**Product**
A wrist-driven prosthetic right hand for adults who have lost their fingers and thumb but keep part of the palm and a working wrist. Prosthetic clinics buy it, fit it and adjust it. They want a hand that needs no charging.

**Fit**
- Each hand is made to the wearer's plaster cast.
- Reference wearer: remaining hand about 46 × 33 mm at the wrist, ending 76 mm beyond the wrist axis; forearm about 55 mm across.
- The wrist bends 20° back and 25° toward the palm, with up to 5 N m.

**What it must do**
- Pinch a card or pen between thumb and first two fingers with at least 5 N, at 4 N m of wrist effort.
- Close round a handle too. The wearer changes between the two grips without tools.
- Carry 2 kg hooked in the bent fingers.
- Grip with 15 N on a single ring or little fingertip.
- Open by itself in any posture.
- Last 500,000 grips between overhauls.

**Limits**
- Mass: 450 g at most.
- Width over hand and wrist: 100 mm at most, to pass a jacket sleeve.
- Reach up the forearm: 165 mm at most behind the wrist axis.
- Rain and sweat every day. Whatever touches the remaining hand must be washable daily.
- ISO 22523 applies; no gap may pinch skin.
- A clinic replaces worn parts with hand tools.

**Volume and cost**
- 300 a year.
- Price to the clinic: €1,800.
- Tooling: €8,000 at most in total.

**Maker**
A medical device workshop with machining, plastics, textile and assembly benches. It has regular suppliers for printing, moulding, casting, sheet metal, springs, small turned parts and finishing.

**Design reasoning**

**What the wrist can give**

The wrist is the only source of power, so its 5 N m and its travel set everything else. I use 35° of the 45° available: 14° back and 21° forward.

Three load cases matter. Full effort puts 5 N m into the drive or onto a wrist stop. A fingertip load of 15 N acts about 73 mm from the knuckle and 40 mm from the middle joint, which makes 1.1 and 0.6 N m. The third is 2 kg hanging in the bent fingers.

**Cords over the back of the wrist**

Rods could carry the motion across the wrist, but a rod ties both joints of a digit to one ratio, so the finger can't wrap round different objects. One cord per digit, running under both of its pins, lets the object decide how the joints share the travel.

The cords' height above the wrist axis trades stroke for force. At 50 mm, 5 N m gives only 100 N in all. At 20 mm the cords would run into the socket round the remaining hand, whose top lies at 23.7 mm. I set the eyelets 34 mm up, which leaves the finger cords an arm of about 31 mm, averaged over the stroke. The wrist then draws 18 to 20 mm of finger cord and 14 mm of the thumb's, and full effort gives 5,000 / 31 = 160 N.

A pinch turns the knuckle by 44.5° and the middle joint by 27.5°. With mean cord arms of 9 and 5 mm, that uses 0.78 × 9 + 0.48 × 5 = 9.4 mm. About half the stroke is left for squeezing.

In a pinch the arms have grown to 11 and 6 mm, and the 15 N fingertip load needs 1,100 / 11 = 100 N at the knuckle and 600 / 6 = 100 N at the middle joint, so one cord serves both. Braided polyethylene of 0.8 mm, rated 440 N, has 2.7 times the full pull before knots are counted.

**Two dials for two grips**

A single dial can't let the thumb out while the fingers stay taut, and a handle needs that. Five dials of 20 mm at 25 mm pitch would take 120 mm of the forearm. Two are enough: the front one winds the four finger cords, the rear one the thumb's.

Each spool has 36 hooked face teeth, held down by a 3.2 N spring. One click takes up 0.9 mm of finger cord. Lifting the dial by 1.2 mm parts the teeth and lets cord out. The cord's pull draws the undercut flanks together, so the spring doesn't carry it.

**Printed nylon, because of the price**

A mould for the palm alone would take most of the €8,000, and would fit one wearer. Cuff, housing, palm, segments, knobs and spools are therefore sintered in PA12, which needs no tooling and follows each cast.

Sintering leaves powder in long holes. The palm's cord channels are 3.2 mm wide and open inward through windows. Seats for pins, bushes and ferrules are reamed afterwards. Housing, cover, knobs, palm and segments are painted with their running faces masked. The cuff is tumbled and left unpainted; the spools are blasted but not tumbled, which keeps their teeth sharp. Both are dyed black.

The stump socket is 2 mm PETG, formed over the cast, so its tool exists already. A polyester spacer knit lines it. It is pushed in dry and comes out by hand for washing.

**The wrist joint and its stops**

An arch over the wrist carries a lug on each side. A stainless shoulder screw, 6 mm across, turns in a brass bush 3.2 mm long. At full grip each side carries 80 N, or 80 / (6 × 3.2) = 4 MPa. Flat screw heads keep the wrist to 85 mm across.

A tooth on each lug, 6.8 mm thick and reaching 18 mm from the axis, ends the travel both ways in a pocket of the palm. If it bears about 13 mm from the axis, each tooth takes 5,000 / 13 / 2 = 190 N. Radii of 7 mm lead the tooth and the arch's rear edge into the material behind them.

The grip also tips the cuff on the forearm. Between the wrist pad and the rear strap, 72 mm apart, that is 5,000 / 72 = 69 N. The pad is foam for that reason.

**Digits that close by cord and open by spring**

Each joint is a tongue in a fork on a stainless pin. Elastic along the back would be cheaper than springs, but it would have to pass through the seams that serve as open stops. Torsion springs sit round the pins instead. A knuckle spring gives 14 N mm at the open stop, against 7 from the heaviest finger's weight, so a finger's own weight can't hold it shut.

Index, middle and ring finger share one 5 mm pin. The little finger's knuckle lies lower and has its own 4 mm pin, as does the thumb. The thumb's end joint has more spring preload, which keeps it nearly straight until it touches something.

The tips are pressed silicone that snaps over a beaded peg. Two simple moulds make all five.

**Where the cords rub**

Nylon would be sawn through by a taut cord. In the hand the cord slides only on steel and PTFE. Each one passes five stainless ferrules with trumpets of 3 mm radius, and a 2.5 × 1.5 mm PTFE tube lines its channel in the palm. At 300 hands the ferrules come to 7,500 a year, enough for cold heading.

Each cord ends in its end segment, with three turns round a 6 mm bollard, a clamped washer and a stopper knot. The clinic sets each cord's length there.

**Bought parts, assembly and service**

Standard screws, threaded inserts, the cord clamps' washers, PTFE tube and cord are bought.

Spools, springs and cover go into the housing first, and each strap is sewn round one of its bars. Digits are built up separately and then pinned to the palm. The housing is screwed to the cuff, and two wrist screws join the hand to it. The cords are drawn through the hand last.

The three pins in the palm are tapped M2.5 at their outer ends, so a screw draws them out. The middle pins' holes go right through.

**Check against the brief**

- **Made to the cast, 300 a year:** met for the cast, by printing and forming. Inside its liner the reference socket is 46 × 33 mm and ends at 76 mm; the lined cuff is 55.6 mm across for a forearm of 55. Assembly hours for six hands a week have still to be worked out.
- **Wrist travel:** met, 14° of 20° back and 21° of 25° forward.
- **Width:** met, 88 mm of 100 over screw head and palm.
- **Reach up the forearm:** met, 145 mm of 165 at the top of the cuff's slanted end.
- **Mass:** to be tested. The pieces add up to about 380 g, which leaves 70 g for the aluminium arch, the cord clamp, stronger middle joints and, if friction asks for them, thicker fingers.
- **Pinch of 5 N:** to be tested. I estimate 7 to 10 N after friction.
- **Two grips without tools:** met, by the dials. Half a turn of the rear one lets out 18 × 0.8 = 14 mm, the thumb's whole stroke.
- **2 kg in the fingers:** not met with the forearm level. At the longest first segment it needs 20 × 41.5 / 11 = 75 N of cord, or 75 × 31 = 2.3 N m. With the forearm level and the palm up, the load hangs about 136 mm from the wrist axis and adds 20 × 136 = 2.7 N m, which leaves nothing of the 5. A pinch won't hold this load. A hand-worked clamp on the palm must hold the finger cords, which leaves the wrist only the 2.7 N m. Tubes enclose the cords all through the palm, so the clamp's place has to be worked out, and its bite on the cords tested.
- **15 N on one fingertip:** to be tested on a thick handle, where the finger bends least. Bent as in a pinch, it needs 1,100 / 11 = 100 N of the cord's 160, which leaves 60 N for friction and the return springs. A straight finger can't hold 15 N, as its smaller arm of 7 mm needs 1,100 / 7 = 157 N, but ring and little finger don't grip straight. If friction takes too much on the handle, the cords must run further below both pins, at the cost of thicker fingers and some spare stroke.
- **5 N m at the wrist:** not met with a safe margin. The tooth's blend is estimated at up to 47 MPa, against 48 for PA12. The hand must not take the wearer's body weight. The arch, with its lugs and teeth, must therefore be machined from aluminium and screwed to the housing; its screws and the palm's pocket have to be worked out for a wearer who leans on the hand, and it adds mass. The model below has neither this arch nor the cord clamp named above, and no wearer gets a hand before both are in.
- **Opening by itself:** to be tested with cord friction. The spring has twice the finger's weight moment. With the cord clamp shut the fingers can't open, so one push of the other hand must free it under load.
- **500,000 grips:** to be tested. The knuckle spring reaches about 1,170 MPa at 90°, or 60% of its wire's strength of about 1,950; handbooks allow about half for this life. A pinch stays below that, but if handles regularly bend the knuckle past 65°, the spring needs more turns and a wider slot.
- **Rain and sweat:** to be tested. The springs, pins and screws are stainless.
- **Daily washing:** met, with the removable liner.
- **ISO 22523 and skin:** to be tested. A leather tongue covers the cuff's slit, and the slit widens beyond it.
- **Service with hand tools:** met for cords, tips and digits; to be tested for the pressed-in ferrules and wrist bushes.
- **Price and tooling:** not costed. Printed nylon, the cast as forming tool and two small silicone moulds serve it. Quotes, with the ferrules' heading dies, must be held against €1,800 and €8,000 before release.

Three more weak spots stay open. Nothing locks the wrist, so a pinch, or any grip without the clamp, lasts only while it is bent; the clinics have yet to say whether that will do. The four finger cords have no equaliser, so their setting matters; if a trial grip leaves a finger idle, one must be added. A backward push of about 25 N on a fingertip is estimated to start yielding the middle joint; that costs a segment and spares the palm. A daily knock can exceed it, so the joint needs a higher open stop or a metal fork.

design.py (build123d, millimetres) builds the pieces and their assembly, and ends with product, the parts list, where each made piece names the folder of its shop programs. Its other words: bodies: what moves as one, the first standing still; joins: how the copies of a body hold; joints: a tree, each at 0 in the pose drawn; after: joints that move first; holds_by: the pair that keeps a setting, or hand, or load; flexible: thin and springy; stops: copies that meet at the end of a range; couples: gears, screws, belts and cables; springs: their two ends; cables: drawn only; order: each copy with the way it comes from, and how far; show: about six seconds of the product at work; stands: false if it is held, hung or bolted down; mounted: what a wall, door or bench holds; in_place: wound, tied or threaded where it sits; carries: the load of its use; yearly: how many are made in a year; spec: the ratings, loads, sizes and flows of such a product; turn: leaves its place by turning; tools: tool points with their payload. Part 1 of 3:

FILE: design.py
"""Wrist-driven prosthetic right hand: bending the wrist draws five cords that close the digits, and springs open them."""
import functools
import math
from bisect import bisect
from collections import namedtuple
from itertools import accumulate

from build123d import *


# Pieces are built with X toward the fingertips, Y toward the thumb and Z out of the back of the hand.
FOREARM = Pos(0, 0, 108.5) * Rot(0, 0, -52) * Rot(0, -38, 0) * Rot(103, 0, 0)  # raised as it is worn; its origin is the middle of the wrist axis
ACROSS = Plane.XZ  # side profiles
ON_Y = Rot(-90, 0, 0)  # lays a round piece's axis along +Y
UP = (Align.CENTER, Align.CENTER, Align.MIN)
DOWN = (Align.CENTER, Align.CENTER, Align.MAX)

PRESS, RUNNING = 0.06, 0.05  # on the diameter: metal pressed into nylon, before its knurl; steel running in brass
LEAD_IN, THREAD_LEAD, NUT_EDGE = 0.3, 0.35, 0.2

# ---- Motion: 35 degrees of wrist draw 18 mm of each finger cord and 14 mm of the thumb's. Half of that brings the thumb's pad onto those of
# index and middle finger; the rest squeezes them, or shuts the fingers round a handle when the thumb's dial is let out.
WRIST_TRAVEL, WRIST_BACK, WRIST_POSE = 35, 14, 12  # stop to stop; bent back at the open stop; bent forward as it stands
SHUT = (WRIST_BACK + WRIST_POSE) / WRIST_TRAVEL  # how far the hand is closed as it stands
JOINT_TRAVEL = 90  # every digit joint, stop to stop
FINGER_CLOSE = (44.5, 27.5)  # knuckle and middle joint when the three pads meet
THUMB_CLOSE = (44.5, 5)  # a pinch presses its end joint back onto the open stop, so that the thumb is one stiff lever

# ---- Cuff
CUFF_AXIS = Pos(-68, 0, -2) * Rot(0, 0, -3.5) * Pos(68, 0, 0)
CUFF_R, CUFF_WALL = 32, 2.2
CUFF_SLIT, SLIT_FLARE = 10, 0.4  # along the underside, narrowed by the straps; its ends spread by so much per mm
# rows of a flowing body: x, y0, y1, z0, z1, fullness, height of the widest line, lean
CUFF_ROWS = [(-129, -36, 41, -33, 33, 2, 0, -0.48), (-127, -37, 42, -33.5, 33.5, 2, 0, -0.46), (-123, -36.5, 41.5, -33, 33, 2, 0, -0.39),
             (-118, -34, 37, -32.3, 32.3, 2, 0, -0.29), (-112, -32, 32, -32, 32, 2, 0, -0.18), (-85, -32, 32, -32, 32, 2, 0, 0),
             (-32, -32, 32, -32, 32, 2, 0, 0), (-23, -31.5, 33, -31, 30, 2, 0, 0.05), (-17, -30, 32.7, -29, 28, 2, 0, 0.1),
             (-12, -27, 31.5, -27, 26.5, 2, 0, 0.12)]
CUFF_WINDOW, WINDOW_ANGLES = (22, 8), range(72, 160, 21)  # slots under each strap lighten the cuff; degrees from the top
LINER_X, LINER_T, LINER_WRAP = (-107, -32), 2, 340
TONGUE_T, TONGUE_WRAP = 1.5, 75  # lies between the skin and the slit
PAD_SEAT = Pos(-20, 1, 27.1) * Rot(0, 13.5, 5.5)  # foam under the cuff's front rim and tab
PAD_R, PAD_WRAP, PAD_X = 31, 70, (-12, 13)
STRAP_X, STRAP_W, STRAP_T, STRAP_FLAT = (-54, -92), 30, 1.5, 1.2
# each end of a strap: degrees from the top at which it lifts off the cuff, radius of the bar that it folds round, room under that bar, degrees that it runs back
STRAP_ENDS = {1: (61, 2.25, 2.5, 100), -1: (47, 1.5, 1.8, 35)}  # drawn tight and hooked down on the thumb side, sewn on the other
HOOK_T, HOOK_WRAP = 1, 85  # the hook tape under each free end

# ---- Housing
RIDGE_ROWS = [(-124, -15, 15, 21, 35, 4, 28), (-122.5, -16.5, 16.5, 20, 36.5, 4, 28), (-110, -17.5, 17.5, 19, 38, 4, 28),
              (-85, -17.5, 17.5, 19, 38.5, 4, 28), (-55, -17.5, 17.5, 19, 40, 3.6, 28), (-22, -17, 17, 21, 40, 3.6, 29),
              (-10, -15.5, 15.5, 24, 39.3, 3.6, 30), (-3, -12, 12, 26, 38.3, 4, 31), (3, -9.3, 9.3, 28, 37, 4, 32)]
NOSE_X = RIDGE_ROWS[-1][0]
RIDGE_POCKETS = [((-114, -1, 34.4), 11, 22), ((-43, 0.6, 37.4), 30, 7.6)]  # open toward the cuff: middle of the roof, length, width
WING_X, WING_T, WING_ANGLE, WING_CORNER = (-123, -30), 3.5, 53, 6
WING_BLEND, WING_NECK = 6, (2.2, 33)  # the radius by which the wings' front edges sweep into the ridge; its middle and width there
WING_SCREW_X, WING_SCREW_ANGLE, WING_SEAT = (-35, -73, -115), 41, 3.1
SLOT_ANGLE, BAR_L, BAR_LEAN, BAR_FOOT = 34, 5.5, 8, (4.2, 3)
POST, POST_SINK = (2.5, 3.8, 2.8, (7, 0.7)), 0.7  # sleeve nuts, flush inside the cuff: thread, knurled barrel, its length, flange
POST_D, POST_L, POST_FLANGE = POST[1:]
POST_HOLE, POST_PITCH = POST_D - 0.1, 0.45
EYELET_Y, EYELET_Z, EYELET_FLARE = 6, 34, (2.4, 60)  # the trumpet mouth: its radius, and the degrees through which it turns
EYELET_D, EYELET_BORE, EYELET_L, EYELET_FLANGE = 3.8, 2.2, 4, (5, 1)
ARCH_SCREW_X, ARCH_SCREW_Z = -10, 38.2
TAB_D, TAB_Z, TAB_T = 11, 26.2, 3.2  # the cuff's tab, which that screw draws up under the arch

# ---- Tensioners: the front one winds the four finger cords, the rear one the thumb's. A dial is pulled up to let cord out; a knock only seats it.
DIAL_X = (-70, -95)
KNOB_D, KNOB_Z, KNOB_H, KNOB_FLUTES = 20, 43.6, 3.9, 18
KNOB_WEB, KNOB_UNDERCUT = 2.5, (2, 1.3)  # the screw's seat; room for the fingertips under the rim, in and up
COVER_W, COVER_Z, COVER_H, COVER_TAIL, COVER_CORNER, COVER_EDGE = 29, 39, 4.5, 15, 8, 2.5
COVER_SCREW, COVER_SCREW_Z = (-9.5, 10), 42.2  # from each dial's centre
WELL_D, WELL_FLOOR, DIAL_LIFT, DIAL_PLAY = 20.6, 31.5, 1.2, 0.3  # lifted, the teeth stand 0.4 apart
SPOOL_D, DRUM_D, SQUARE, FLANGE_EDGE = 20, 8, 6, 0.5
AXLE_D, AXLE_L, NECK_D, BOSS_D, BOSS_H = 8, 2.2, 8, 12.5, 1  # a spool runs in the boss on its well's floor, and in the cover
SPOOL_LEVELS = (1.2, 4.6, 5.6, 11.1, 12.5)  # top of the lower flange, drum, upper flange, neck and square
DRUM_TURNS = 1.25  # as strung. Four cords lie abreast, a layer to each turn; a further full turn makes three layers of the groove's seven
HOLLOW_D, DRUM_SLIT = 4.4, 1  # the cords pass through a slit in the drum, and their knots lie in its hollow
TEETH, TOOTH_H, TOOTH_IN = 36, 0.9, 7.4  # one click takes up 0.9 mm of the finger cords, or 0.8 of the thumb's
TOOTH_HOOK, TOOTH_BACK = (1.2, 0), (7.3, 2.6)  # degrees at root and tip: the flank is undercut by 11 degrees, so the cord's pull draws the teeth together
DIAL_SPRING = dict(wire=0.5, outer=9.4, active_coils=2, free_length=12.5, fitted_length=4.3)  # 3.2 N fitted, 3.6 N lifted
SPOOL_Z, SPRING_SEAT = WELL_FLOOR + BOSS_H, SPOOL_LEVELS[2]
EXIT_Z = SPOOL_Z + (SPOOL_LEVELS[0] + SPOOL_LEVELS[1] + DIAL_LIFT) / 2  # the cords leave a well in the band that neither flange reaches, seated or lifted
SPRING_TOP = SPOOL_Z + SPRING_SEAT + DIAL_SPRING["fitted_length"]

# ---- Arch and wrist pivots
ARCH_HALF, ARCH_H, ARCH_X, ARCH_LEAN = 36.2, 31.5, (-7.6, 4.7), -0.04
# half width, height, fullness, and how much lower the shoulder on the thumb side lies
ARCH_OUTSIDE, ARCH_INSIDE = (ARCH_HALF - 0.2, ARCH_H, 2.55, 4.2), (29.8, 25.8, 2.32, 3)
ARCH_SHOULDER = (0.74, 9.5)  # where that is, as a share of the half width, and its breadth
ARCH_WAIST = (0.1, 0.03)  # per mm toward the elbow, the thumb side draws in and its shoulder comes back up
ARCH_FLARE, ARCH_FLARE_X = 0.35, (-4, 5)  # the inside grows so much fuller between these x, and clears the socket's rim by 0.9 at the open stop
CROWN = [(ARCH_X[0], 0), (-10.1, 13), (-16.2, 34)]  # x and z of the rear edge where the band widens under the housing
LUG_R, LUG_T, EAR_R, EAR_OUT = 7.8, 6.8, 8.2, 41.7
GUSSET_X, GUSSET_W, GUSSET_RISE = (-25, -9.5), 32, 16  # the band runs on under the ridge, its inside rising by so many degrees with the cuff
GUSSET_BLEND = 7  # the radius by which the arch's rear edge sweeps into that gusset
STOP_L, STOP_ROOT, STOP_TAPER, STOP_ANGLE = 18, 8.6, 0.33, -4  # each lug's stop tooth: length, half width, its fall per mm, heading
STOP_CORNER = 1.5  # at the tooth's tip and in its pocket
STOP_BLEND, STOP_WEB = 7, (4, 12, 4)  # the radius by which the tooth's back runs into the arch; x, z and width of the web that carries it
WASHER_D, WASHER_BORE, WASHER_T, WASHER_PLAY = 12, 6.2, 0.5, 0.15
BUSH_D, BUSH_L, SHOULDER_D = 8, 3.2, 6
HEAD_D, HEAD_T, HEAD_HOLES, HEAD_HOLE_D, HEAD_HOLE_R = 13, 1.5, 6, 1.5, 4.5
WRIST_THREAD, WRIST_PITCH, WRIST_THREAD_L, RELIEF = 4, 0.5, 5.5, (3.3, 1.2)  # M4 fine, 4 mm of it engaged
NUT_D, NUT_FLANGE = 7, (10, 0.8)  # a knurled sleeve nut right through each lug: the screw's shoulder clamps on steel
WRIST_NUT = (WRIST_THREAD, NUT_D + PRESS, LUG_T - NUT_FLANGE[1], NUT_FLANGE)
EAR_IN = ARCH_HALF + WASHER_T + WASHER_PLAY
SHOULDER_L = BUSH_L + 2 * WASHER_T + 3 * WASHER_PLAY

# ---- Palm
PALM_ROWS = [(-10, -40.2, 40.2, -20, 31, 2.2, 1), (5, -40.2, 40.2, -20, 31, 2.2, 1), (20, -39.5, 38, -21, 30.5, 2.4, -1),
             (40, -43, 38, -20.5, 29, 2.6, -2), (60, -45.5, 39, -17.5, 26.5, 2.9, -1), (80, -45, 39.5, -12, 24.3, 3.6, 2),
             (100, -45, 39, -4.5, 22.7, 5.5, 7), (118, -45, 38.5, 0, 21.2, 7.5, 10)]  # the hood over the knuckles, their open stop, is 6 to 7 mm thick
PALM_REAR, EAR_ROOT = 20.5, (-14, 18)
ARM_ROWS = [(0, 33.5, 41.2, -7.5, 7.5, 4, 0), (8, 29.3, 41, -10.5, 10.7, 4, 0), (16, 29.3, 40.2, -12.6, 12.3, 3.6, 0),
            (24, 30.2, 39, -11.8, 11.6, 3, 0), (38, 31, 36.5, -6, 7, 2.5, 0)]  # from each ear into the palm's side
CHIN = [(8.5, -3), (-9.5, -23)]  # the slope under the knuckles, from their pin
VALLEYS = [(15, 1.5, -6), (-5, 1.8, 0), (-25, 1.4, -14)]  # between the knuckles: y, depth, drift toward the wrist
VALLEY_X, VALLEY_W = (50, 105), 3.6
LITTLE_SAG = 3.5  # the little finger's side lies lower
ROOM_ROWS = [(-12, -31, 31, -17, 24.8, 2.4, 0), (12, -31, 31, -17.5, 24.8, 2.4, 0), (22, -31.5, 31, -18, 24.5, 2.4, -1),
             (40, -40, 34.5, -18, 25.6, 2.6, -2), (60, -42.5, 36, -15, 23.3, 2.9, -1), (78, -42, 36.5, -9.7, 20.5, 3.2, 1),
             (89, -41, 36, -5.5, 19, 3.2, 3)]
BULKHEAD, SOCKET_PLAY = (31, 3), 0.15  # x and thickness of the wall round the socket's waist
END_SEAT = (76, -2.5, 42, 6.5)  # x, y, width and thickness of the wall that cups the socket's end: the two take its side load off the screws
PALM_BOSS, ENTRY_BOSS_L = 7, 22  # round each socket screw's insert and each entry's ferrule
LITTLE_BLOCK = (85, -24)  # the corner of what stays solid behind the little finger
SOCKET_ROWS = [(0, -28.8, 24.9, -17, 23.7, 2.3, 3), (20, -27.8, 23.9, -16, 22.7, 2.3, 3), (45, -26.5, 22.5, -14, 21, 2.3, 3),
               (65, -24.6, 19.8, -10.5, 16.5, 2.3, 3), (75, -21.5, 16.5, -7.5, 12.5, 2.4, 2.5), (80, -17.5, 12.5, -5, 9, 2.5, 2)]
SOCKET_WALL, SOCKET_END = 2, SOCKET_ROWS[-1][0]
RIM_AT, RIM_SLANT, LINING_X = (10.5, -2, 3), 22, 0.5  # the hard rim is cut back under the wrist's crease
SOCKET_SCREWS = [(-12, 2), (-2.5, 2), (7, 2)]  # y, z
AIR_D, AIR_X, AIR_Y = 4, (40, 49, 58), (-15.5, -6.5, 2.5)  # air holes through the palm side of socket and shell

# ---- Digits: a segment's origin is its own pin
BACK, BELLY, BACK_END, BELLY_END = 5.5, 10.5, 6.5, 7.8  # from the pin, at the knuckle and at the middle joint
SHOULDER_R, BELLY_R, SEAM = 3.8, 4.5, 0.4
WIDE, SLIM = (16, 15.4, 17.4, 16.4, 15.5), (13.8, 13.7, 16.2, 15.6, 14)  # widths at the knuckle, waist, swelling and fork, and of the end segment
WAIST, SWELLING = 0.35, 0.75  # where these lie, as shares of the first segment's length
HINGE_R, HINGE_W, GAP = 4.4, 10.2, 0.35  # the middle joint's tongue
PIN_D, BASE_PIN_D, LONG_PIN_D = 3, 4, 5  # in the middle joints; under little finger and thumb; through the other three knuckles
PIN_PLAY, PIN_GRIP = 0.1, 0.04
PIN_KNURL, PIN_LEAD, VENT_D = 2, 0.4, 2  # the knurl at each pin's outer end, the chamfer at its inner one, the powder hole in a seat's floor
PULL_THREAD = (2.5, 0.45, 4)  # size, pitch, depth: a screw put into the outer end of a pin in the palm draws it out again
MIDDLE_PIN_L, BASE_PIN_L, THUMB_PIN_L, LONG_PIN_L = 15.5, 19.5, 22, 63.5
PALM_PINS = {"index": (12.7, -51), "little": (-9.7, 10), "thumb": (-11.2, 11)}  # mouth and floor of each hole, from that digit's middle
# A soft tip: how far its seat drops, its fixed bend, and the rows (x, width, back, belly) of its skin and of its peg.
# The belly slopes up by 20 degrees as a pad, and the peg runs on 2 mm under it. The thumb's tip is broad and bent back, as a thumb's is.
Tip = namedtuple("Tip", "drop bend skin peg")
FINGER_TIP = Tip(1, 12, [(0, 14, 6, 6), (6, 13.7, 5.9, 5.7), (11, 12.8, 5.7, 4.2), (15, 10.7, 5.2, 2.7), (17.8, 7.6, 4.3, 1.5), (19.4, 4.2, 3.1, 0.4), (20, 1.4, 2, -0.8)],
                 [(0, 8, 3.2, 3.2), (3.4, 8, 3.2, 3.2), (4, 9.6, 4, 4), (5, 9.6, 4, 4), (17, 5, 2.6, -0.2)])
THUMB_TIP = Tip(-1.5, -25, [(0, 16.4, 6, 6), (5, 18.4, 6, 5.9), (11, 19, 5.9, 4.2), (17, 17.8, 5.5, 2), (21, 14, 4.8, 0.5), (23.2, 8, 3.7, -0.7), (24, 2.6, 2.8, -1.6)],
                [(0, 11, 3.2, 3.2), (3.4, 11, 3.2, 3.2), (4, 13.6, 4, 4), (5, 13.6, 4, 4), (20, 10, 3.2, -1.2)])
TIP_ROUND, TIP_SEAM = 0.42, 0.4  # a section's corner radius, as a share of its height; the rounded edge where the tip meets its segment
KNUCKLE, LITTLE_KNUCKLE, FINGER_Y, FINGER_PITCH = (106.5, 9.9), (102, 6.1), 25, 20
KNUCKLE_SLOPE = 9
# the palm's front edge from the thumb side: distance ahead of the knuckle pin, y
FRONT_EDGE = [(1, 42), (5.7, 35), (7.4, 25), (6.2, 15), (8.1, 5), (6.2, -5), (7.6, -15), (6.2, -24), (3.4, -32), (2.6, -40), (0.8, -48)]
THUMB_SEAT = Pos(68, 27, -27) * Rot(0, 0, -10) * Rot(0, 75.6, 0) * Rot(180, 0, 0)  # its pad meets those of index and middle finger
MOUND_ROWS = [(-25, -9, 18, -15, 25, 2.2, 1), (-15, -11, 16, -15.5, 20, 2.5, -1), (-5, -12, 13.3, -12.5, 13.5, 3.2, -1),
              (7.5, -11.6, 11.3, -9.5, 10.5, 3.8, 0)]
# seat in the palm, widths, lengths of the first and the end segment, angles when shut, degrees that it leans toward the thumb side, its knuckle's pin, its tip
Digit = namedtuple("Digit", "seat widths first end close splay pin tip", defaults=[FINGER_TIP])
DIGITS = {
    "index": Digit(Pos(KNUCKLE[0], FINGER_Y, KNUCKLE[1]) * Rot(0, 7, 0), WIDE, 34.5, 32, FINGER_CLOSE, -2, LONG_PIN_D),
    "middle": Digit(Pos(KNUCKLE[0], FINGER_Y - FINGER_PITCH, KNUCKLE[1]) * Rot(0, 10.5, 0), WIDE, 41.5, 32, FINGER_CLOSE, 0, LONG_PIN_D),
    "ring": Digit(Pos(KNUCKLE[0], FINGER_Y - 2 * FINGER_PITCH, KNUCKLE[1]) * Rot(0, 10, 0), WIDE, 34, 32, FINGER_CLOSE, 1, LONG_PIN_D),
    "little": Digit(Pos(LITTLE_KNUCKLE[0], FINGER_Y - 3 * FINGER_PITCH, LITTLE_KNUCKLE[1]) * Rot(2.5, 6.5, 0), SLIM, 31, 29, FINGER_CLOSE, 0, BASE_PIN_D),
    "thumb": Digit(THUMB_SEAT, WIDE, 33, 27, THUMB_CLOSE, 0, BASE_PIN_D, THUMB_TIP),
}
FINGERS = list(DIGITS)[:4]

# ---- Return springs and cords
# wire, mean radius, pitch, turns, degrees of preload at the open stop, degrees of the joint as the hand stands, width of its room
Coil = namedtuple("Coil", "wire r pitch turns preload pose room")
JOINT_COIL = Coil(0.7, 3, 0.72, 7, 22, FINGER_CLOSE[1] * SHUT, 6.2)  # 6 N mm at the open stop, against 2 of an end segment's weight
THUMB_COIL = JOINT_COIL._replace(preload=30, pose=THUMB_CLOSE[1] * SHUT)  # keeps the thumb nearly straight until it meets something
KNUCKLE_COIL = Coil(0.7, 3.1, 0.72, 8, 60, FINGER_CLOSE[0] * SHUT, 7.1)  # 14 N mm at the open stop, against 7 of the heaviest finger's weight
LEG_L, COIL_ROOM_R = 9, 3.6
SLEEVE_D, SLEEVE_L, SLEEVE_LEAD = 4.9, JOINT_COIL.room - 0.5, 0.65  # its countersinks catch a pin that is 1.1 off; the sleeve floats by 0.5
CORD_D, CORD_BORE = 0.8, 2.4
KNUCKLE_ARM, JOINT_ARM = 7, 4  # the cord's distance from each pin, open; 11 and 6 in a pinch, when a finger pushes square to its pad
# A cord slides only on steel and PTFE: every mouth in palm and digits has a ferrule with a polished trumpet at both ends.
FERRULE_D, FERRULE_BORE, FERRULE_L, FERRULE_FLANGE = 3, 1.2, 3.4, (3.9, 0.8)
FLANGE_ROOM = FERRULE_FLANGE[0] + 0.5  # the counterbore over each ferrule
LIP_R, LIP_TURNS = 3, (50, 25)  # the trumpets' radius, and the degrees through which that at the flange and that at the tail turn
LIP_BACK = 4.5  # a ferrule's throat lies so much more than the cord's arm from the pin, which sinks its flange behind the shut stop
# A cord ends with three turns round a bollard, whose washer covers them and clamps the tail while that digit is set. A stopper knot, drawn up
# against an eye in a well of its own, then holds the setting.
BOLLARD, BOLLARD_D, BOLLARD_H, BOLLARD_TURNS = (16.5, -1, -4.3), 6, 2.7, 3  # its top
BOLLARD_ROOM, CORD_SQUEEZED = 8.5, 0.4
KNOT_AT, KNOT_WELL, KNOT_EYE = (7.4, 25), (3.4, 2), 1.2  # distance and bearing from the bollard; the well's diameter, and its depth under the eye
END_RISE, END_VEER = 12, 20  # degrees up and across from the last ferrule to the foot of the bollard
CORD_ENTRY, CORD_PITCH = (3.6, 27.3), 4.2  # y and z of the index cord in the palm's rear edge
ENTRY_FLARE = (9, 4)  # across and deep: the thumb's sunk entry is countersunk, as its cord comes in 32 degrees off the axis at the open stop
CHANNEL_D, WINDOW_W, WINDOW_L = 3.2, 2.8, 12  # long channels open inward by windows, through which the powder is cleared
RIB_D = 6.4  # each channel runs in a round rib inside the palm's shell
TUBE_D, TUBE_BORE, TUBE_PLAY = 2.5, 1.5, 0.05  # PTFE tube, pushed in from the wrist through the empty seat of the ferrule that then shuts it in
MOUTH_SLOPE = 18  # the degrees at which a channel comes down to its knuckle
# each channel's course through the palm, nowhere bent to under 20 mm radius, and how far along it the windows lie
CHANNELS = {
    "index": [(42, 9, 25), (62, 16, 21), (80, 22.5, 12.3)],
    "middle": [(42, 0.5, 25.4), (62, 2.4, 22.6), (80, 4, 15)],
    "ring": [(42, -7, 25.4), (62, -10.3, 22.6), (80, -13.3, 14.8)],
    "little": [(42, -15, 24.8), (60, -23.5, 19), (76, -32, 8.3)],
    "thumb": [(PALM_REAR + 1.5, 23.4, 20.8), (36, 29.3, 15.5), (51, 32, 8.5), (63, 29, -2)],
}
FINGER_WINDOWS, THUMB_WINDOWS, HOUSING_WINDOWS = (17, 37), (20, 42), (-74, -53, -32)  # the last are places along the ridge
# the finger cords' way and the thumb's: the layer that it leaves on its drum, its heading there, and its course
HOUSING_WAYS = [(2, -10, [(-50, -6.9, 36), (-25, -6.5, 35.6)]),
                (1, 70, [(-87.7, 7.2, 36.3), (-85, 11.3, 35.2), (-79.5, 13.6, 33.1), (-70, 13.7, 32.5), (-50, 10.5, 34.3), (-25, 7.2, 35.2)])]

# ---- Standard parts: head diameter, head height, key
BUTTON = {2.5: (4.7, 1.4, 1.5)}
CLAMP_WASHER = (2.7, 8, 0.8)  # DIN 9021 M2.5


# ======== Flowing bodies
def evenly(rows, count):
    """Rows at even steps, on curves that pass through the given ones and never overshoot them."""
    steps = [math.hypot(b[0] - a[0], max(abs(v - u) for u, v in zip(a[1:5], b[1:5]))) for a, b in zip(rows, rows[1:])]
    rates = [[(v - u) / h for u, v in zip(a, b)] for a, b, h in zip(rows, rows[1:], steps)]
    slopes = [rates[0], *([2 * p * q / (p + q) if p * q > 0 else 0 for p, q in zip(a, b)] for a, b in zip(rates, rates[1:])), rates[-1]]
    for i in range(count):
        s, k = i * sum(steps) / (count - 1), 0
        while k < len(steps) - 1 and s > steps[k]:
            s, k = s - steps[k], k + 1
        t, h = s / steps[k], steps[k]
        yield [(1 + 2 * t) * (1 - t) ** 2 * a + t * (1 - t) ** 2 * h * p + t * t * (3 - 2 * t) * b + t * t * (t - 1) * h * q
               for a, b, p, q in zip(rows[k], rows[k + 1], slopes[k], slopes[k + 1])]


def oval(x, y0, y1, z0, z1, n, mid, lean=0, dip=None, spans=12):
    """The outline across X. n is 2 for an ellipse and 6 for a near square; dip lowers it locally."""
    halves = []
    for high, way in ((z1 - mid, 1), (z0 - mid, -1)):
        turns = [k * math.pi / 400 for k in range(401)]
        fine = [Vector(x, (y0 + y1) / 2 + way * (y1 - y0) / 2 * math.copysign(abs(math.cos(t)) ** (2 / n), math.cos(t)),
                       mid + high * round(math.sin(t), 12) ** (2 / n)) for t in turns]
        run = [0, *accumulate((b - a).length for a, b in zip(fine, fine[1:]))]
        spots = [(bisect(run, s) - 1, s) for s in (run[-1] * k / spans for k in range(1, spans))]
        points = [fine[0], *(fine[i] + (fine[i + 1] - fine[i]) * ((s - run[i]) / (run[i + 1] - run[i])) for i, s in spots), fine[-1]]
        points = [p - Vector(0, 0, dip(p, (p.Z - mid) / (z1 - mid)) if dip else 0) for p in points]
        points = [p + Vector(lean * (p.Z - mid), 0, 0) for p in points]
        rise = Vector(lean, 0, 1) * (way * run[-1] / spans)
        halves.append(Edge.make_spline(points, [rise, -rise], parameters=list(range(spans + 1)), scale=False))
    return Wire(halves)


def body(rows, count=16, **how):
    """A smooth solid along X through the rows."""
    return Solid.make_loft([oval(*row, **how) for row in evenly(rows, count)])


def inset(rows, wall):
    """The same rows, a wall further in all round."""
    return [(x, y0 + wall, y1 - wall, z0 + wall, z1 - wall, *rest) for x, y0, y1, z0, z1, *rest in rows]


def ramp(value, start, end):
    """A smooth step from 0 at start to 1 at end."""
    t = min(max((value - start) / (end - start), 0), 1)
    return t * t * (3 - 2 * t)


def knuckle_relief(point, height):
    """The valleys between the knuckles, and the fall of the palm toward the little finger."""
    grown = ramp(point.X, *VALLEY_X)
    lines = [y + drift * (1 - grown) ** 2 for y, _, drift in VALLEYS]
    valleys = sum(depth * math.exp(-((point.Y - y) / VALLEY_W) ** 2) for y, (_, depth, _) in zip(lines, VALLEYS))
    return grown * (valleys * ramp(height, 0.2, 0.7) + LITTLE_SAG * ramp(point.Y, lines[-1] + 6, lines[-1] - 6))


def polar(radius, angle):
    return radius * math.cos(math.radians(angle)), radius * math.sin(math.radians(angle))


def spot(frame, x=0, y=0, z=0):
    """A point of a frame."""
    return (frame * Pos(x, y, z)).position


def heading(frame, x=0, y=0, z=0):
    """A direction of a frame."""
    return (spot(frame, x, y, z) - spot(frame)).normalized()


def course(points, start, end):
    """An easy curve through points, with its direction at both ends."""
    points = [Vector(p) for p in points]
    run = [0, *accumulate((b - a).length for a, b in zip(points, points[1:]))]
    return Edge.make_spline(points, [Vector(start).normalized(), Vector(end).normalized()], parameters=run, scale=False)


def bore_along(path, d, count=14, start=0, end=1):
    """A round channel along a curve, between two shares of its length."""
    shares = [start + (end - start) * k / count for k in range(count + 1)]
    rings = [Plane(path @ s, x_dir=Vector(0, 1, 0).cross(path % s), z_dir=path % s) for s in shares]
    return Solid.make_loft([Wire([Edge.make_circle(d / 2, ring, a, a + 180) for a in (10, 190)]) for ring in rings])


def window(at, way, toward, depth=9):
    """A slot from a channel's middle out through the wall on one side"""
    along = Vector(way).normalized()
    with BuildPart() as slot:
        with BuildSketch(Plane(at, x_dir=along, z_dir=along.cross(Vector(toward)).cross(along))):
            SlotOverall(WINDOW_L, WINDOW_W)
        extrude(amount=depth)
    return slot.part


def cross_bar(radius, y0, y1):
    """A cylinder on the Y axis."""
    return Solid.make_cylinder(radius, abs(y1 - y0), Plane((0, min(y0, y1), 0), x_dir=(-1, 0, 0), z_dir=(0, 1, 0)))


def puck(radius, length, edge):
    """A cylinder under z = 0 with rounded edges."""
    with BuildPart() as disc:
        Cylinder(radius, length, align=DOWN)
        fillet(disc.edges().filter_by(GeomType.CIRCLE), edge)
    return disc.part


# ======== Forearm
WING_SCREWS = [CUFF_AXIS * Pos(x, 0, 0) * Rot(side * WING_SCREW_ANGLE, 0, 0) for side in (1, -1) for x in WING_SCREW_X]
COVER_SCREWS = [(x + COVER_SCREW[0], side * COVER_SCREW[1]) for x in DIAL_X for side in (1, -1)]
FLARE_ROWS = [*inset(CUFF_ROWS[:5], -0.15), *inset([(CUFF_ROWS[4][0] + 5, *CUFF_ROWS[4][1:])], 1)]  # the wings lie on the cuff's flare
BAR_PLANE, BAR_HALF = Plane.YZ.offset(sum(STRAP_X) / 2), (STRAP_X[0] - STRAP_X[1] + STRAP_W) / 2 + 5
TAB = Pos(ARCH_SCREW_X, 0, TAB_Z)
POSTS = [place * Pos(0, 0, POST_SINK - CUFF_WALL) for place in (*(wing * Pos(0, 0, CUFF_R) for wing in WING_SCREWS), TAB)]


def slit():
    """The gap under the cuff. Beyond the tongue it spreads, so that its edges never meet on skin"""
    run, half = 25, CUFF_SLIT / 2
    side = [(LINER_X[0] - run, half + SLIT_FLARE * run), (LINER_X[0] + half, half), (LINER_X[1] - half, half), (LINER_X[1] + run, half + SLIT_FLARE * run)]
    with BuildPart() as gap:
        with BuildSketch() as outline:
            Polygon(*[(x, -y) for x, y in side], *side[::-1], align=None)
            fillet(outline.vertices().filter_by_position(Axis.X, *LINER_X), run)
        extrude(amount=-2 * CUFF_R)
    return gap.part


def make_cuff():
    """The forearm sleeve, flared at the elbow end, slit beneath and slotted under the straps."""
    inner = inset(CUFF_ROWS, CUFF_WALL)
    inner = [(inner[0][0] - 3, *inner[0][1:]), *inner, (inner[-1][0] + 3, *inner[-1][1:])]
    with BuildPart() as cuff:
        add(body(CUFF_ROWS, 40).moved(CUFF_AXIS))
        add(body(inner, 40).moved(CUFF_AXIS), mode=Mode.SUBTRACT)
        add(slit().moved(CUFF_AXIS), mode=Mode.SUBTRACT)
        fillet(cuff.faces().filter_by(GeomType.BSPLINE, reverse=True).edges(), 0.7)
        with BuildSketch(*[CUFF_AXIS * Rot(side * angle, 0, 0) * Pos(x, 0, CUFF_R) for x in STRAP_X for side in (1, -1) for angle in WINDOW_ANGLES]):
            SlotOverall(*CUFF_WINDOW)
        extrude(amount=2 * CUFF_WALL, both=True, mode=Mode.SUBTRACT)
        add(puck(TAB_D / 2, TAB_T, 0.7).moved(TAB))
        with Locations(*POSTS):
            Cylinder(POST_HOLE / 2, 10, mode=Mode.SUBTRACT)
            Cylinder(POST_FLANGE[0] / 2 + 0.2, 4, align=DOWN, mode=Mode.SUBTRACT)
    return cuff.part


def rolled(radius, thickness, wrap, x0, x1):
    """Sheet rolled about X to an outer radius, over an angle that is centred on +Z."""
    with BuildPart() as sheet:
        with BuildSketch(ACROSS.rotated((-wrap / 2, 0, 0))):
            with Locations(((x0 + x1) / 2, radius - thickness / 2)):
                Rectangle(x1 - x0, thickness)
        revolve(axis=Axis.X, revolution_arc=wrap)
    return sheet.part


LINER = (CUFF_R - CUFF_WALL, LINER_T, LINER_WRAP, *LINER_X)
TONGUE = (CUFF_R - CUFF_WALL - LINER_T, TONGUE_T, TONGUE_WRAP, *LINER_X)
WRIST_PAD = (PAD_R, LINER_T, PAD_WRAP, *PAD_X)
HOOK_TAB = (CUFF_R + STRAP_T + HOOK_T, HOOK_T, HOOK_WRAP, -STRAP_W / 2, STRAP_W / 2)


def make_liner():
    """Foam sheet, stuck inside the cuff"""
    return rolled(*LINER)


def make_tongue():
    """Stiff leather across the slit, stuck to the liner on one side and sliding on the other"""
    return rolled(*TONGUE)


def make_hook_tab():
    """Hook tape, sewn under a strap's free end, where it meets the strap's loops"""
    return rolled(*HOOK_TAB)


def make_wrist_pad():
    """Foam where the grip's reaction presses the cuff on the back of the wrist"""
    return rolled(*WRIST_PAD)


def strap_rise(side):
    """The straight from where a strap leaves the cuff to its bar."""
    _, bar, room, _ = STRAP_ENDS[side]
    return math.sqrt((CUFF_R + room + bar) ** 2 - (CUFF_R + STRAP_T + bar) ** 2)


def strap_course(side):
    """The strap's middle line from under the forearm, round a wing's bar and back onto itself: (radius, turn, straight after it)."""
    (leaves, bar, _, tail), rise = STRAP_ENDS[side], strap_rise(side)
    inner, fold, outer = CUFF_R + STRAP_T / 2, bar + STRAP_T / 2, CUFF_R + 1.5 * STRAP_T + (HOOK_T if side > 0 else 0.15)
    reach = math.hypot(inner + fold, rise)
    back = math.degrees(math.acos((outer - fold) / reach) - math.asin(rise / reach))
    return [(inner, 180 - leaves, rise), (fold, -180 - back, math.sqrt(reach**2 - (outer - fold) ** 2)), (outer, -tail, STRAP_FLAT)]


def make_strap():
    """Loop tape, loops outward: sewn round the little finger side's bar, drawn tight round the other and held by its hook tab."""
    line = []
    for side in STRAP_ENDS:
        at, way = Vector(0, 0, -CUFF_R - STRAP_T / 2), Vector(0, side, 0)
        for radius, turn, straight in strap_course(side):
            centre = at + way.rotate(Axis.X, side * 90) * math.copysign(radius, turn)
            arc = [centre + (at - centre).rotate(Axis.X, side * turn * share) for share in (0, 0.5, 1)]
            way = way.rotate(Axis.X, side * turn)
            at = arc[-1] + way * straight
            line += [Edge.make_three_point_arc(*arc), Edge.make_line(arc[-1], at)]
    with BuildPart() as strap:
        with BuildSketch(Plane(at, x_dir=(1, 0, 0), z_dir=way)):
            Rectangle(STRAP_W, STRAP_T)
        sweep(path=Wire(line))
    return strap.part


def bar_seat(side):
    """The middle of a strap's bar, seen along the forearm."""
    leaves, radius, *_ = STRAP_ENDS[side]
    return Rot(0, 0, -side * leaves) * Pos(-side * strap_rise(side), CUFF_R + STRAP_T + radius) * Rot(0, 0, BAR_LEAN)


def strap_bar(side):
    radius = STRAP_ENDS[side][1]
    thin = radius < WING_T / 2
    with BuildPart() as bar:
        with BuildSketch(BAR_PLANE):
            with Locations(bar_seat(side)):
                Circle(radius)
                if thin:  # stiffened by a fin inside the strap's fold
                    Polygon((0, radius - 0.1), (-BAR_L, 0.4), (-BAR_L, -0.4), (0, 0.1 - radius), align=None)
        extrude(amount=BAR_HALF, both=True)
        if not thin:
            fillet(bar.edges().filter_by(GeomType.CIRCLE), 0.4 * radius)
    return bar.part


def wings():
    """The housing's saddle on the cuff, with a slot and a bar for each strap end."""
    with BuildPart() as saddle:
        with BuildSketch(Plane.YZ.offset(WING_X[0])):
            with BuildLine(mode=Mode.PRIVATE):
                arc = CenterArc((0, 0), CUFF_R + WING_T / 2, 90 - WING_ANGLE, 2 * WING_ANGLE)
            SlotArc(arc, WING_T)
        extrude(amount=WING_X[1] - WING_X[0] + 2 * WING_BLEND)
        with BuildSketch():
            with Locations((sum(WING_X) / 2, 0)):
                RectangleRounded(WING_X[1] - WING_X[0] - 1, 2 * polar(CUFF_R + WING_T, WING_ANGLE)[1] + 1.5, WING_CORNER)
            with Locations((WING_X[1] - 0.5 + WING_BLEND, WING_NECK[0])):
                Rectangle(2 * WING_BLEND, WING_NECK[1] + 2 * WING_BLEND, align=(Align.MAX, Align.CENTER))
                with GridLocations(0, WING_NECK[1] + 2 * WING_BLEND, 1, 2):
                    Circle(WING_BLEND, mode=Mode.SUBTRACT)
        extrude(amount=2 * CUFF_R, mode=Mode.INTERSECT)
        with BuildSketch(BAR_PLANE):  # the feet of the thumb side's bar
            with Locations(bar_seat(1)):
                Rectangle(*BAR_FOOT, align=(Align.CENTER, Align.MAX))
        extrude(amount=BAR_HALF - 1, both=True)
        for x in STRAP_X:
            with BuildSketch(Plane.YZ.offset(x)):
                Polygon((0, 0), (2 * CUFF_R, 0), polar(2 * CUFF_R, 90 - SLOT_ANGLE), align=None)
                mirror(about=Plane.YZ)
            extrude(amount=STRAP_W / 2 + 0.5, both=True, mode=Mode.SUBTRACT)
        add([strap_bar(side) for side in STRAP_ENDS])
    return saddle.part.moved(CUFF_AXIS)


def island():
    """The outline of the tensioner cover and of the plinth under it."""
    with BuildSketch() as outline:
        with Locations((DIAL_X[0], 0)):
            Rectangle(DIAL_X[0] - DIAL_X[1] + COVER_TAIL, COVER_W, align=(Align.MAX, Align.CENTER))
        fillet(outline.vertices().group_by(Axis.X)[0], COVER_CORNER)
        with Locations((DIAL_X[0], 0)):
            Circle(COVER_W / 2)
    return outline.sketch


@functools.cache
def housing_ways():
    """From the drums to the eyelets: the way of the four finger cords, and the thumb cord's round the front well"""
    ways = []
    for x, side, (layer, leaves, points) in zip(DIAL_X, (-1, 1), HOUSING_WAYS):
        start = Vector(x, 0, EXIT_Z) + polar(DRUM_D / 2 + (layer - 0.5) * CORD_D, leaves - 90)
        ways.append(course([start, *points, (NOSE_X - EYELET_L + 1, side * EYELET_Y, EYELET_Z)], polar(1, leaves), (1, 0, 0)))
    return ways


def make_housing():
    """The ridge on the back of the cuff, in one with the arch over the wrist: two spool wells and two cord ways."""
    with BuildPart() as housing:
        add(body(RIDGE_ROWS, 40))
        fillet(housing.faces().filter_by(GeomType.PLANE).edges(), 0.5)
        extrude(island().moved(Pos(0, 0, COVER_Z)), amount=-8)
        with BuildSketch(Plane.XY.offset(COVER_Z)):
            add(island())
            offset(amount=0.3)
        extrude(amount=COVER_H, mode=Mode.SUBTRACT)
        with Locations(CUFF_AXIS * Rot(0, 90, 0)):
            Cylinder(CUFF_R + 0.3, 300, mode=Mode.SUBTRACT)
        add(wings())
        add(body(FLARE_ROWS, 12).moved(CUFF_AXIS), mode=Mode.SUBTRACT)
        add(arch())
        with Locations(TAB):
            Cylinder(TAB_D / 2 + 0.5, TAB_T, align=DOWN, mode=Mode.SUBTRACT)
        for roof, length, width in RIDGE_POCKETS:
            with BuildSketch(Pos(roof)):
                RectangleRounded(length, width, 3)
            extrude(amount=-12, mode=Mode.SUBTRACT)
        for way in housing_ways():
            add(bore_along(way, CHANNEL_D, 32), mode=Mode.SUBTRACT)
            for share in (1 - ((way @ 1).X - x) / way.length for x in HOUSING_WINDOWS if x > (way @ 0).X):
                add(window(way @ share, way % share, (0, 0, -1)), mode=Mode.SUBTRACT)
        with Locations(*[(x, 0, COVER_Z) for x in DIAL_X]):
            Cone(WELL_D / 2 - LEAD_IN, WELL_D / 2 + LEAD_IN, 2 * LEAD_IN, align=DOWN, mode=Mode.SUBTRACT)
        with Locations(*[(x, 0, WELL_FLOOR) for x in DIAL_X]):
            Cylinder(WELL_D / 2, 15, rotation=(0, 0, 180), align=UP, mode=Mode.SUBTRACT)
            Cylinder(BOSS_D / 2, BOSS_H, align=UP)
            add(ratchet(WELL_D / 2 + 0.3))
            Cylinder((AXLE_D + DIAL_PLAY) / 2, 8, mode=Mode.SUBTRACT)
        with Locations(*[Pos(NOSE_X - EYELET_L - 0.3, side * EYELET_Y, EYELET_Z) * Rot(0, 90, 0) for side in (1, -1)]):
            Cylinder((EYELET_D - PRESS) / 2, 10, align=UP, mode=Mode.SUBTRACT)
        with Locations(*[(x, y, COVER_Z) for x, y in COVER_SCREWS]):
            Cylinder(1.5, 3.8, align=DOWN, mode=Mode.SUBTRACT)  # M2 inserts
        with Locations(*[place * Pos(0, 0, CUFF_R + WING_SEAT) for place in WING_SCREWS], Pos(ARCH_SCREW_X, 0, ARCH_SCREW_Z)):
            Cylinder(1.4, 30, mode=Mode.SUBTRACT)
            Cylinder(2.5, 3, align=UP, mode=Mode.SUBTRACT)
        with Locations(*POSTS):
            Cylinder(POST_D / 2 + 0.25, POST_L + 0.3, align=UP, mode=Mode.SUBTRACT)
    return housing.part


def ratchet(outer):
    """A ring of face teeth on z = 0. The ramps let it wind clockwise, and the hooked flanks hold the cord's pull"""
    with BuildPart() as ring:
        for z, flank, back in zip((0, TOOTH_H), TOOTH_HOOK, TOOTH_BACK):
            with BuildSketch(Plane.XY.offset(z)):
                Polygon(polar(TOOTH_IN, flank), polar(outer, flank), polar(outer, back), polar(TOOTH_IN, back), align=None)
        tooth = loft(mode=Mode.PRIVATE)
        with PolarLocations(0, TEETH):
            add(tooth)
    return ring.part


def make_cover():
    """Shuts the spool wells, carries the spools' necks and seats their springs."""
    with BuildPart() as cover:
        extrude(island(), amount=COVER_H)
        fillet(cover.edges().group_by(Axis.Z)[-1], COVER_EDGE)
        with Locations(*[(x, 0, 0) for x in DIAL_X]):
            Cylinder((NECK_D + DIAL_PLAY) / 2, 3 * COVER_H, mode=Mode.SUBTRACT)
            Cylinder(WELL_D / 2, SPOOL_Z + SPOOL_LEVELS[2] + DIAL_LIFT - COVER_Z, align=UP, mode=Mode.SUBTRACT)
            Cylinder(DIAL_SPRING["outer"] / 2 + 0.4, SPRING_TOP - COVER_Z, align=UP, mode=Mode.SUBTRACT)
        with Locations(*[(x, 0, KNOB_Z - DIAL_PLAY - COVER_Z) for x in DIAL_X]):
            Cylinder(KNOB_D / 2 + 0.4, COVER_H, align=UP, mode=Mode.SUBTRACT)
        with Locations(*[(x, y, COVER_SCREW_Z - COVER_Z) for x, y in COVER_SCREWS]):
            Cylinder(1.2, 3 * COVER_H, mode=Mode.SUBTRACT)
            Cylinder(2.15, COVER_H, align=UP, mode=Mode.SUBTRACT)
    return cover.part


def make_spool():
    """Hollow cord drum between two journals. A spring above presses its face teeth into those of the well's floor"""
    flange, drum, crown, neck, top = SPOOL_LEVELS
    axle, hollow, slit = AXLE_D / 2, HOLLOW_D / 2, DRUM_SLIT / 2
    with BuildPart() as spool:
        with BuildSketch(ACROSS) as half:
            Polygon((0, crown), (hollow, crown), (hollow, -AXLE_L), (axle - LEAD_IN, -AXLE_L), (axle, LEAD_IN - AXLE_L), (axle, 0), (SPOOL_D / 2, 0),
                    (SPOOL_D / 2, flange), (DRUM_D / 2, flange), (DRUM_D / 2, drum), (SPOOL_D / 2, drum), (SPOOL_D / 2, crown), (NECK_D / 2, crown),
                    (NECK_D / 2, neck), (0, neck), align=None)
            fillet(half.vertices().group_by(Axis.X)[-1].sort_by(Axis.Y)[1:3], FLANGE_EDGE)
        revolve(axis=Axis.Z)
        with BuildSketch(Plane.XY.offset(flange)):
            side = [(0, slit), (DRUM_D / 2 - 0.7, slit), (DRUM_D / 2 + 0.3, slit + 1)]
            Polygon(*[(x, -y) for x, y in side], *side[::-1], align=None, rotation=180)
        extrude(amount=drum - flange, mode=Mode.SUBTRACT)
        with BuildSketch(Plane.XY.offset(neck)):
            RectangleRounded(SQUARE, SQUARE, 1)
        extrude(amount=top - neck)
        chamfer(spool.edges().group_by(Axis.Z)[-1], NUT_EDGE)
        add(ratchet(SPOOL_D / 2 - 0.1), rotation=(180, 0, 0))
        with Locations((0, 0, top)):
            Cylinder(1.75, 5.5, align=DOWN, mode=Mode.SUBTRACT)  # M2.5 insert
    return spool.part


def make_knob():
    """Dial with a smooth round rim and a hub, undercut and fluted beneath to be turned and lifted; a square socket turns the spool."""
    r, web, (under, lip) = KNOB_D / 2, KNOB_WEB, KNOB_UNDERCUT
    with BuildPart() as knob:
        with BuildSketch(ACROSS) as half:
            Polygon((1.4, 0), (r - under, 0), (r, lip), (r, KNOB_H), (r - 2.4, KNOB_H), (r - 3.6, KNOB_H - 1), (5, KNOB_H - 1), (4.2, KNOB_H - 0.3),
                    (2.6, KNOB_H - 0.3), (2.6, web), (1.4, web), align=None)
            fillet(half.vertices().group_by(Axis.Y)[-1], 1.3)
        revolve(axis=Axis.Z)
        with PolarLocations(r + 0.5, KNOB_FLUTES, 10):
            Cylinder(1, KNOB_H - 1.4, align=UP, mode=Mode.SUBTRACT)
        Box(SQUARE + 0.2, SQUARE + 0.2, SPOOL_LEVELS[4] - SPOOL_LEVELS[3], align=UP, mode=Mode.SUBTRACT)
    return knob.part


def make_dial_spring():
    with BuildPart() as spring:
        Cylinder(DIAL_SPRING["outer"] / 2, DIAL_SPRING["fitted_length"], align=UP)
        Hole(DIAL_SPRING["outer"] / 2 - DIAL_SPRING["wire"])
    return spring.part


def trumpet():
    """Radius and height at which an eyelet's mouth leaves its bore, and at which it reaches its face."""
    (radius, turn), bore, lip = EYELET_FLARE, EYELET_BORE / 2, EYELET_FLANGE[1]
    across, deep = polar(radius, turn)
    return (bore, lip - deep), (bore + radius - across, lip)


def make_eyelet():
    """Polished steel mouth: the cords bend on its radius, and meet no edge."""
    (rim, lip), r, bore, (throat, mouth) = EYELET_FLANGE, EYELET_D / 2, EYELET_BORE / 2, trumpet()
    with BuildPart() as eyelet:
        with BuildSketch(ACROSS):
            with BuildLine():
                Polyline(throat, (bore, PIN_LEAD - EYELET_L), (bore + PIN_LEAD, -EYELET_L), (r - 0.2, -EYELET_L), (r, 0.2 - EYELET_L), (r, 0), (rim / 2, 0), (rim / 2, lip), mouth)
                RadiusArc(throat, mouth, EYELET_FLARE[0])
            make_face()
        revolve(axis=Axis.Z)
    return eyelet.part

# ======== Wrist
def arch_band(half, high, full, lower, x0, x1, flare=0, steps=1):
    def section(x):
        drawn_in, risen = ((ARCH_X[1] - x) * rate for rate in ARCH_WAIST)

        def dip(point, height):
            return (lower - risen) * math.exp(-((point.Y - ARCH_SHOULDER[0] * half) / ARCH_SHOULDER[1]) ** 2) * ramp(height, 0, 0.7)

        return oval(x, -half, half - drawn_in, -high, high, full + flare * ramp(x, *ARCH_FLARE_X), -1, ARCH_LEAN, dip, 16)

    return Solid.make_loft([section(x0 + (x1 - x0) * k / steps) for k in range(steps + 1)], ruled=steps == 1)


def stop_tooth(length, angle):
    """The corners of a stop tooth, from its lower root round to its upper one."""
    tip = STOP_ROOT - STOP_TAPER * length
    return [Vector(corner).rotate(Axis.Z, angle) for corner in ((0, -STOP_ROOT), (length, -tip), (length, tip), (0, STOP_ROOT))]


def lug():
    """The arch's end on the thumb side, with its stop tooth and the web that blends the tooth into the arch."""
    with BuildPart() as end:
        with BuildSketch(ACROSS.offset(-ARCH_HALF)) as outline:
            Circle(LUG_R)
            Polygon(*stop_tooth(STOP_L, STOP_ANGLE), align=None)
            fillet(outline.vertices().sort_by(Axis.X)[-2:], STOP_CORNER)
        extrude(amount=LUG_T)
        chamfer(end.edges().group_by(Axis.Y)[0], LEAD_IN)
        with BuildSketch(ACROSS.offset(LUG_T - ARCH_HALF)) as web:
            Polygon(*stop_tooth(STOP_L / 2, STOP_ANGLE)[2:], (0, 0), align=None)
            Rectangle(*STOP_WEB[:2], align=Align.MIN)
            fillet(web.vertices().sort_by_distance((STOP_WEB[0], LUG_R, 0))[0], STOP_BLEND)
        extrude(amount=-STOP_WEB[2])
    return end.part


def behind_leg():
    """What is taken off the band behind the arch's leg on the thumb side; its round corner leaves the blend at the leg's root."""
    far = GUSSET_X[0] - GUSSET_BLEND
    with BuildPart() as cut:
        with BuildSketch(ACROSS.offset(-GUSSET_W / 2)):
            with BuildLine():
                ThreePointArc(*CROWN)
                Polyline(CROWN[-1], (far, CROWN[-1][1]), (far, -1), CROWN[0])
            make_face()
        extrude(amount=-ARCH_HALF)
        fillet(cut.edges().filter_by(GeomType.CIRCLE).sort_by(Axis.Y)[0], GUSSET_BLEND)
    return cut.part


def arch():
    """The yoke over the wrist, with a lug at each end and a gusset under the ridge."""
    (behind, foot), inside = GUSSET_X, ARCH_HALF - LUG_T
    with BuildPart() as yoke:
        add(arch_band(*ARCH_OUTSIDE, behind, ARCH_X[1]))
        add(arch_band(*ARCH_INSIDE, behind - 1, ARCH_X[1] + 1, ARCH_FLARE, 12), mode=Mode.SUBTRACT)
        fillet(yoke.faces().sort_by(Axis.X)[-1].edges(), 1.2)
        split(bisect_by=Plane.XY)
        add([behind_leg(), behind_leg().mirror(ACROSS)], mode=Mode.SUBTRACT)
        add(arch_band(*ARCH_INSIDE, behind - 3, foot + 3).rotate(Axis((foot, 0, ARCH_INSIDE[1]), (0, 1, 0)), GUSSET_RISE), mode=Mode.SUBTRACT)
        add([lug(), lug().mirror(ACROSS)])
        add(cross_bar(NUT_D / 2, -50, 50), mode=Mode.SUBTRACT)
        add(cross_bar(NUT_FLANGE[0] / 2 + 0.25, -inside - NUT_FLANGE[1], inside + NUT_FLANGE[1]), mode=Mode.SUBTRACT)
    return yoke.part


def flanged_nut(thread, barrel, length, flange):
    """A knurled barrel above z = 0, tapped through, on a thin smooth flange."""
    with BuildPart() as nut:
        Cylinder(flange[0] / 2, flange[1], align=DOWN)
        Cylinder(barrel / 2, length, align=UP)
        chamfer(nut.edges().group_by(Axis.Z)[0] + nut.edges().group_by(Axis.Z)[-1], NUT_EDGE)
        Hole(thread / 2)
    return nut.part


def make_sleeve_nut():
    return flanged_nut(*POST)


def make_wrist_nut():
    return flanged_nut(*WRIST_NUT)


def make_wrist_screw():
    """Shoulder screw with a flat head for a pin driver; z = 0 is the shoulder."""
    top, r, s, t = SHOULDER_L + HEAD_T, HEAD_D / 2, (SHOULDER_D - RUNNING) / 2, WRIST_THREAD / 2
    with BuildPart() as screw:
        with BuildSketch(ACROSS):
            Polygon((0, -WRIST_THREAD_L), (t - THREAD_LEAD, -WRIST_THREAD_L), (t, THREAD_LEAD - WRIST_THREAD_L), (t, -RELIEF[1]), (RELIEF[0] / 2, -RELIEF[1]),
                    (RELIEF[0] / 2, 0), (s - 0.2, 0), (s, 0.2), (s, SHOULDER_L), (r, SHOULDER_L), (r, top - 0.5), (r - 0.5, top), (0, top), align=None)
        revolve(axis=Axis.Z)
        with Locations((0, 0, top)):
            with PolarLocations(HEAD_HOLE_R, HEAD_HOLES):
                Hole(HEAD_HOLE_D / 2)
    return screw.part


def make_bush():
    with BuildPart() as bush:
        Cylinder((BUSH_D + PRESS) / 2, BUSH_L, align=UP)
        Hole(SHOULDER_D / 2)
        chamfer(bush.edges().group_by(Axis.Z)[0].sort_by(SortBy.RADIUS)[-1], LEAD_IN)
    return bush.part


def make_washer():
    with BuildPart() as washer:
        Cylinder(WASHER_D / 2, WASHER_T, align=UP)
        Hole(WASHER_BORE / 2)
    return washer.part


# ======== Digits
def finger_section(x, width, back, belly, shoulder=SHOULDER_R, under=BELLY_R):
    """Flat back, round shoulders and a rounder belly."""
    with BuildSketch(Plane.YZ.offset(x)) as section:
        with Locations((0, (back - belly) / 2)):
            Rectangle(width, back + belly)
        fillet(section.vertices().group_by(Axis.Y)[-1], shoulder)
        fillet(section.vertices().group_by(Axis.Y)[0], under)
    return section.sketch.face()


def barrel(width, more=0):
    """The round knuckle end of a first segment, or with some more all round, its room in the palm."""
    with BuildPart() as roll:
        add(cross_bar(BACK + more, -width / 2 - more, width / 2 + more))
        fillet(roll.edges().filter_by(GeomType.CIRCLE), SHOULDER_R + more)
    return roll.part


def leg_pocket(way, coil):
    """Room for a spring's leg, ahead of the pin (1) or behind it (-1). The leg bears on its roof"""
    with BuildPart() as pocket:
        with Locations((way * (LEG_L + 0.8) / 2, 0, coil.r + coil.wire / 2)):
            Box(LEG_L + 0.8, coil.room, 2, align=DOWN)
    return pocket.part


def ferrule_lips():
    """Radius and height of a ferrule's bore at its face, at the two ends of its throat, and at its tail."""
    bore, face = FERRULE_BORE / 2, FERRULE_FLANGE[1]
    (wide, deep), (narrow, shallow) = (polar(LIP_R, turn) for turn in LIP_TURNS)
    return (bore + LIP_R - wide, face), (bore, face - deep), (bore, shallow - FERRULE_L), (bore + LIP_R - narrow, -FERRULE_L)


def make_ferrule():
    """Steel mouth of a cord's channel; z = 0 is under its flange"""
    (rim, lip), r, (mouth, throat, waist, tail) = FERRULE_FLANGE, FERRULE_D / 2, ferrule_lips()
    with BuildPart() as ferrule:
        with BuildSketch(ACROSS):
            with BuildLine():
                Polyline(tail, (r - NUT_EDGE, -FERRULE_L), (r, 2 * NUT_EDGE - FERRULE_L), (r, 0), (rim / 2, 0), (rim / 2, lip), mouth)
                RadiusArc(throat, mouth, LIP_R)
                Line(throat, waist)
                RadiusArc(tail, waist, LIP_R)
            make_face()
        revolve(axis=Axis.Z)
    return ferrule.part


THROAT_DEPTH = -ferrule_lips()[1][1]


def cord_run(way, arm, rise=0):
    """The frame of the cord in a ferrule's throat, ahead of the pin (1) or behind it (-1), rising by an angle toward the fingertip."""
    return Pos(way * (arm + LIP_BACK), 0, -arm) * Rot(0, -rise, 0)


def ferrule_seat(way, arm, rise=0):
    """Where that ferrule sits, with its flange toward the joint."""
    return cord_run(way, arm, rise) * Rot(0, -90 * way, 0) * Pos(0, 0, THROAT_DEPTH)


def ferrule_room():
    """A ferrule's seat with its lead-in, and the counterbore through which it is pressed home"""
    seat, wide = (FERRULE_D - PRESS) / 2, FLANGE_ROOM / 2
    with BuildPart() as room:
        with BuildSketch(ACROSS):
            Polygon((0, -FERRULE_L - 0.3), (seat, -FERRULE_L - 0.3), (seat, -0.15), (seat + 0.15, 0), (wide, 0), (wide, 7), (0, 7), align=None)
        revolve(axis=Axis.Z)
    return room.part


def cord_bore(run, length):
    """A straight channel, which the taut cord doesn't touch"""
    return Solid.make_cylinder(CORD_BORE / 2, length, Plane.YZ).moved(run)


def first_span(digit):
    """From the throat of a first segment's rear ferrule to the lip at the tail of its front one: along, and up."""
    return digit.first - KNUCKLE_ARM - JOINT_ARM - 2 * LIP_BACK - 1, KNUCKLE_ARM - JOINT_ARM


def first_rise(digit):
    along, up = first_span(digit)
    return math.degrees(math.atan2(up, along))


def first_ferrules(digit):
    """The seats at both ends of a first segment's channel."""
    splay = Rot(0, 0, digit.splay)
    return [splay * ferrule_seat(1, KNUCKLE_ARM, first_rise(digit)), splay * Pos(digit.first, 0, 0) * ferrule_seat(-1, JOINT_ARM)]


def hinge_cut(way):
    """All that is taken off at the middle joint to leave a fork (1) or a slotted tongue (-1), with a cradle for the spring.
    The square face above the pin is the open stop, and the slanted one below it the shut stop."""
    half, slot = HINGE_W / 2, JOINT_COIL.room / 2
    with BuildPart() as cut:
        with BuildSketch(ACROSS):
            Polygon(*[(way * x, z) for x, z in [(0, 0), polar(20, -90 - JOINT_TRAVEL / 2), (20, -20), (20, 20), (0, 20)]][::way], align=None)
        extrude(amount=15, both=True)
        add(cross_bar(COIL_ROOM_R, -slot, slot))
        for side in (1, -1):
            add(cross_bar(HINGE_R + GAP, *(side * y for y in ((slot - GAP, half + GAP) if way > 0 else (half, 15)))))
            add(cross_bar(HINGE_R, *(side * y for y in ((half + GAP, 15) if way > 0 else (slot, half)))), mode=Mode.SUBTRACT)
        add(leg_pocket(-way, JOINT_COIL))
    return cut.part


def seam_bevel(way, width):
    """Breaks the edge of the middle joint's seam over the back and both shoulders, down to the hinge's boss."""
    with BuildPart() as bevel:
        Box(4 * SEAM, 2 * width, 2 * BACK_END, align=UP)
        loft([finger_section(-way * (e + SEAM), width + 2 * e, BACK_END + e, BELLY_END, SHOULDER_R + e) for e in (-4 * SEAM, 2 * SEAM)], mode=Mode.SUBTRACT)
        add(cross_bar(HINGE_R + 0.1, -width, width), mode=Mode.SUBTRACT)
    return bevel.part


def pin_hole(d, y0, y1):
    """A pin's hole from its mouth at y0, which has a lead-in, to y1."""
    way = math.copysign(1, y1 - y0)
    with BuildPart() as hole:
        with BuildSketch():
            Polygon(*[(0, y0 - 4 * way), (d / 2 + LEAD_IN, y0 - 4 * way), (d / 2 + LEAD_IN, y0), (d / 2, y0 + LEAD_IN * way),
                      (d / 2, y1), (0, y1 + 0.3 * d * way)][::int(way)], align=None)
        revolve(axis=Axis.Y)
    return hole.part
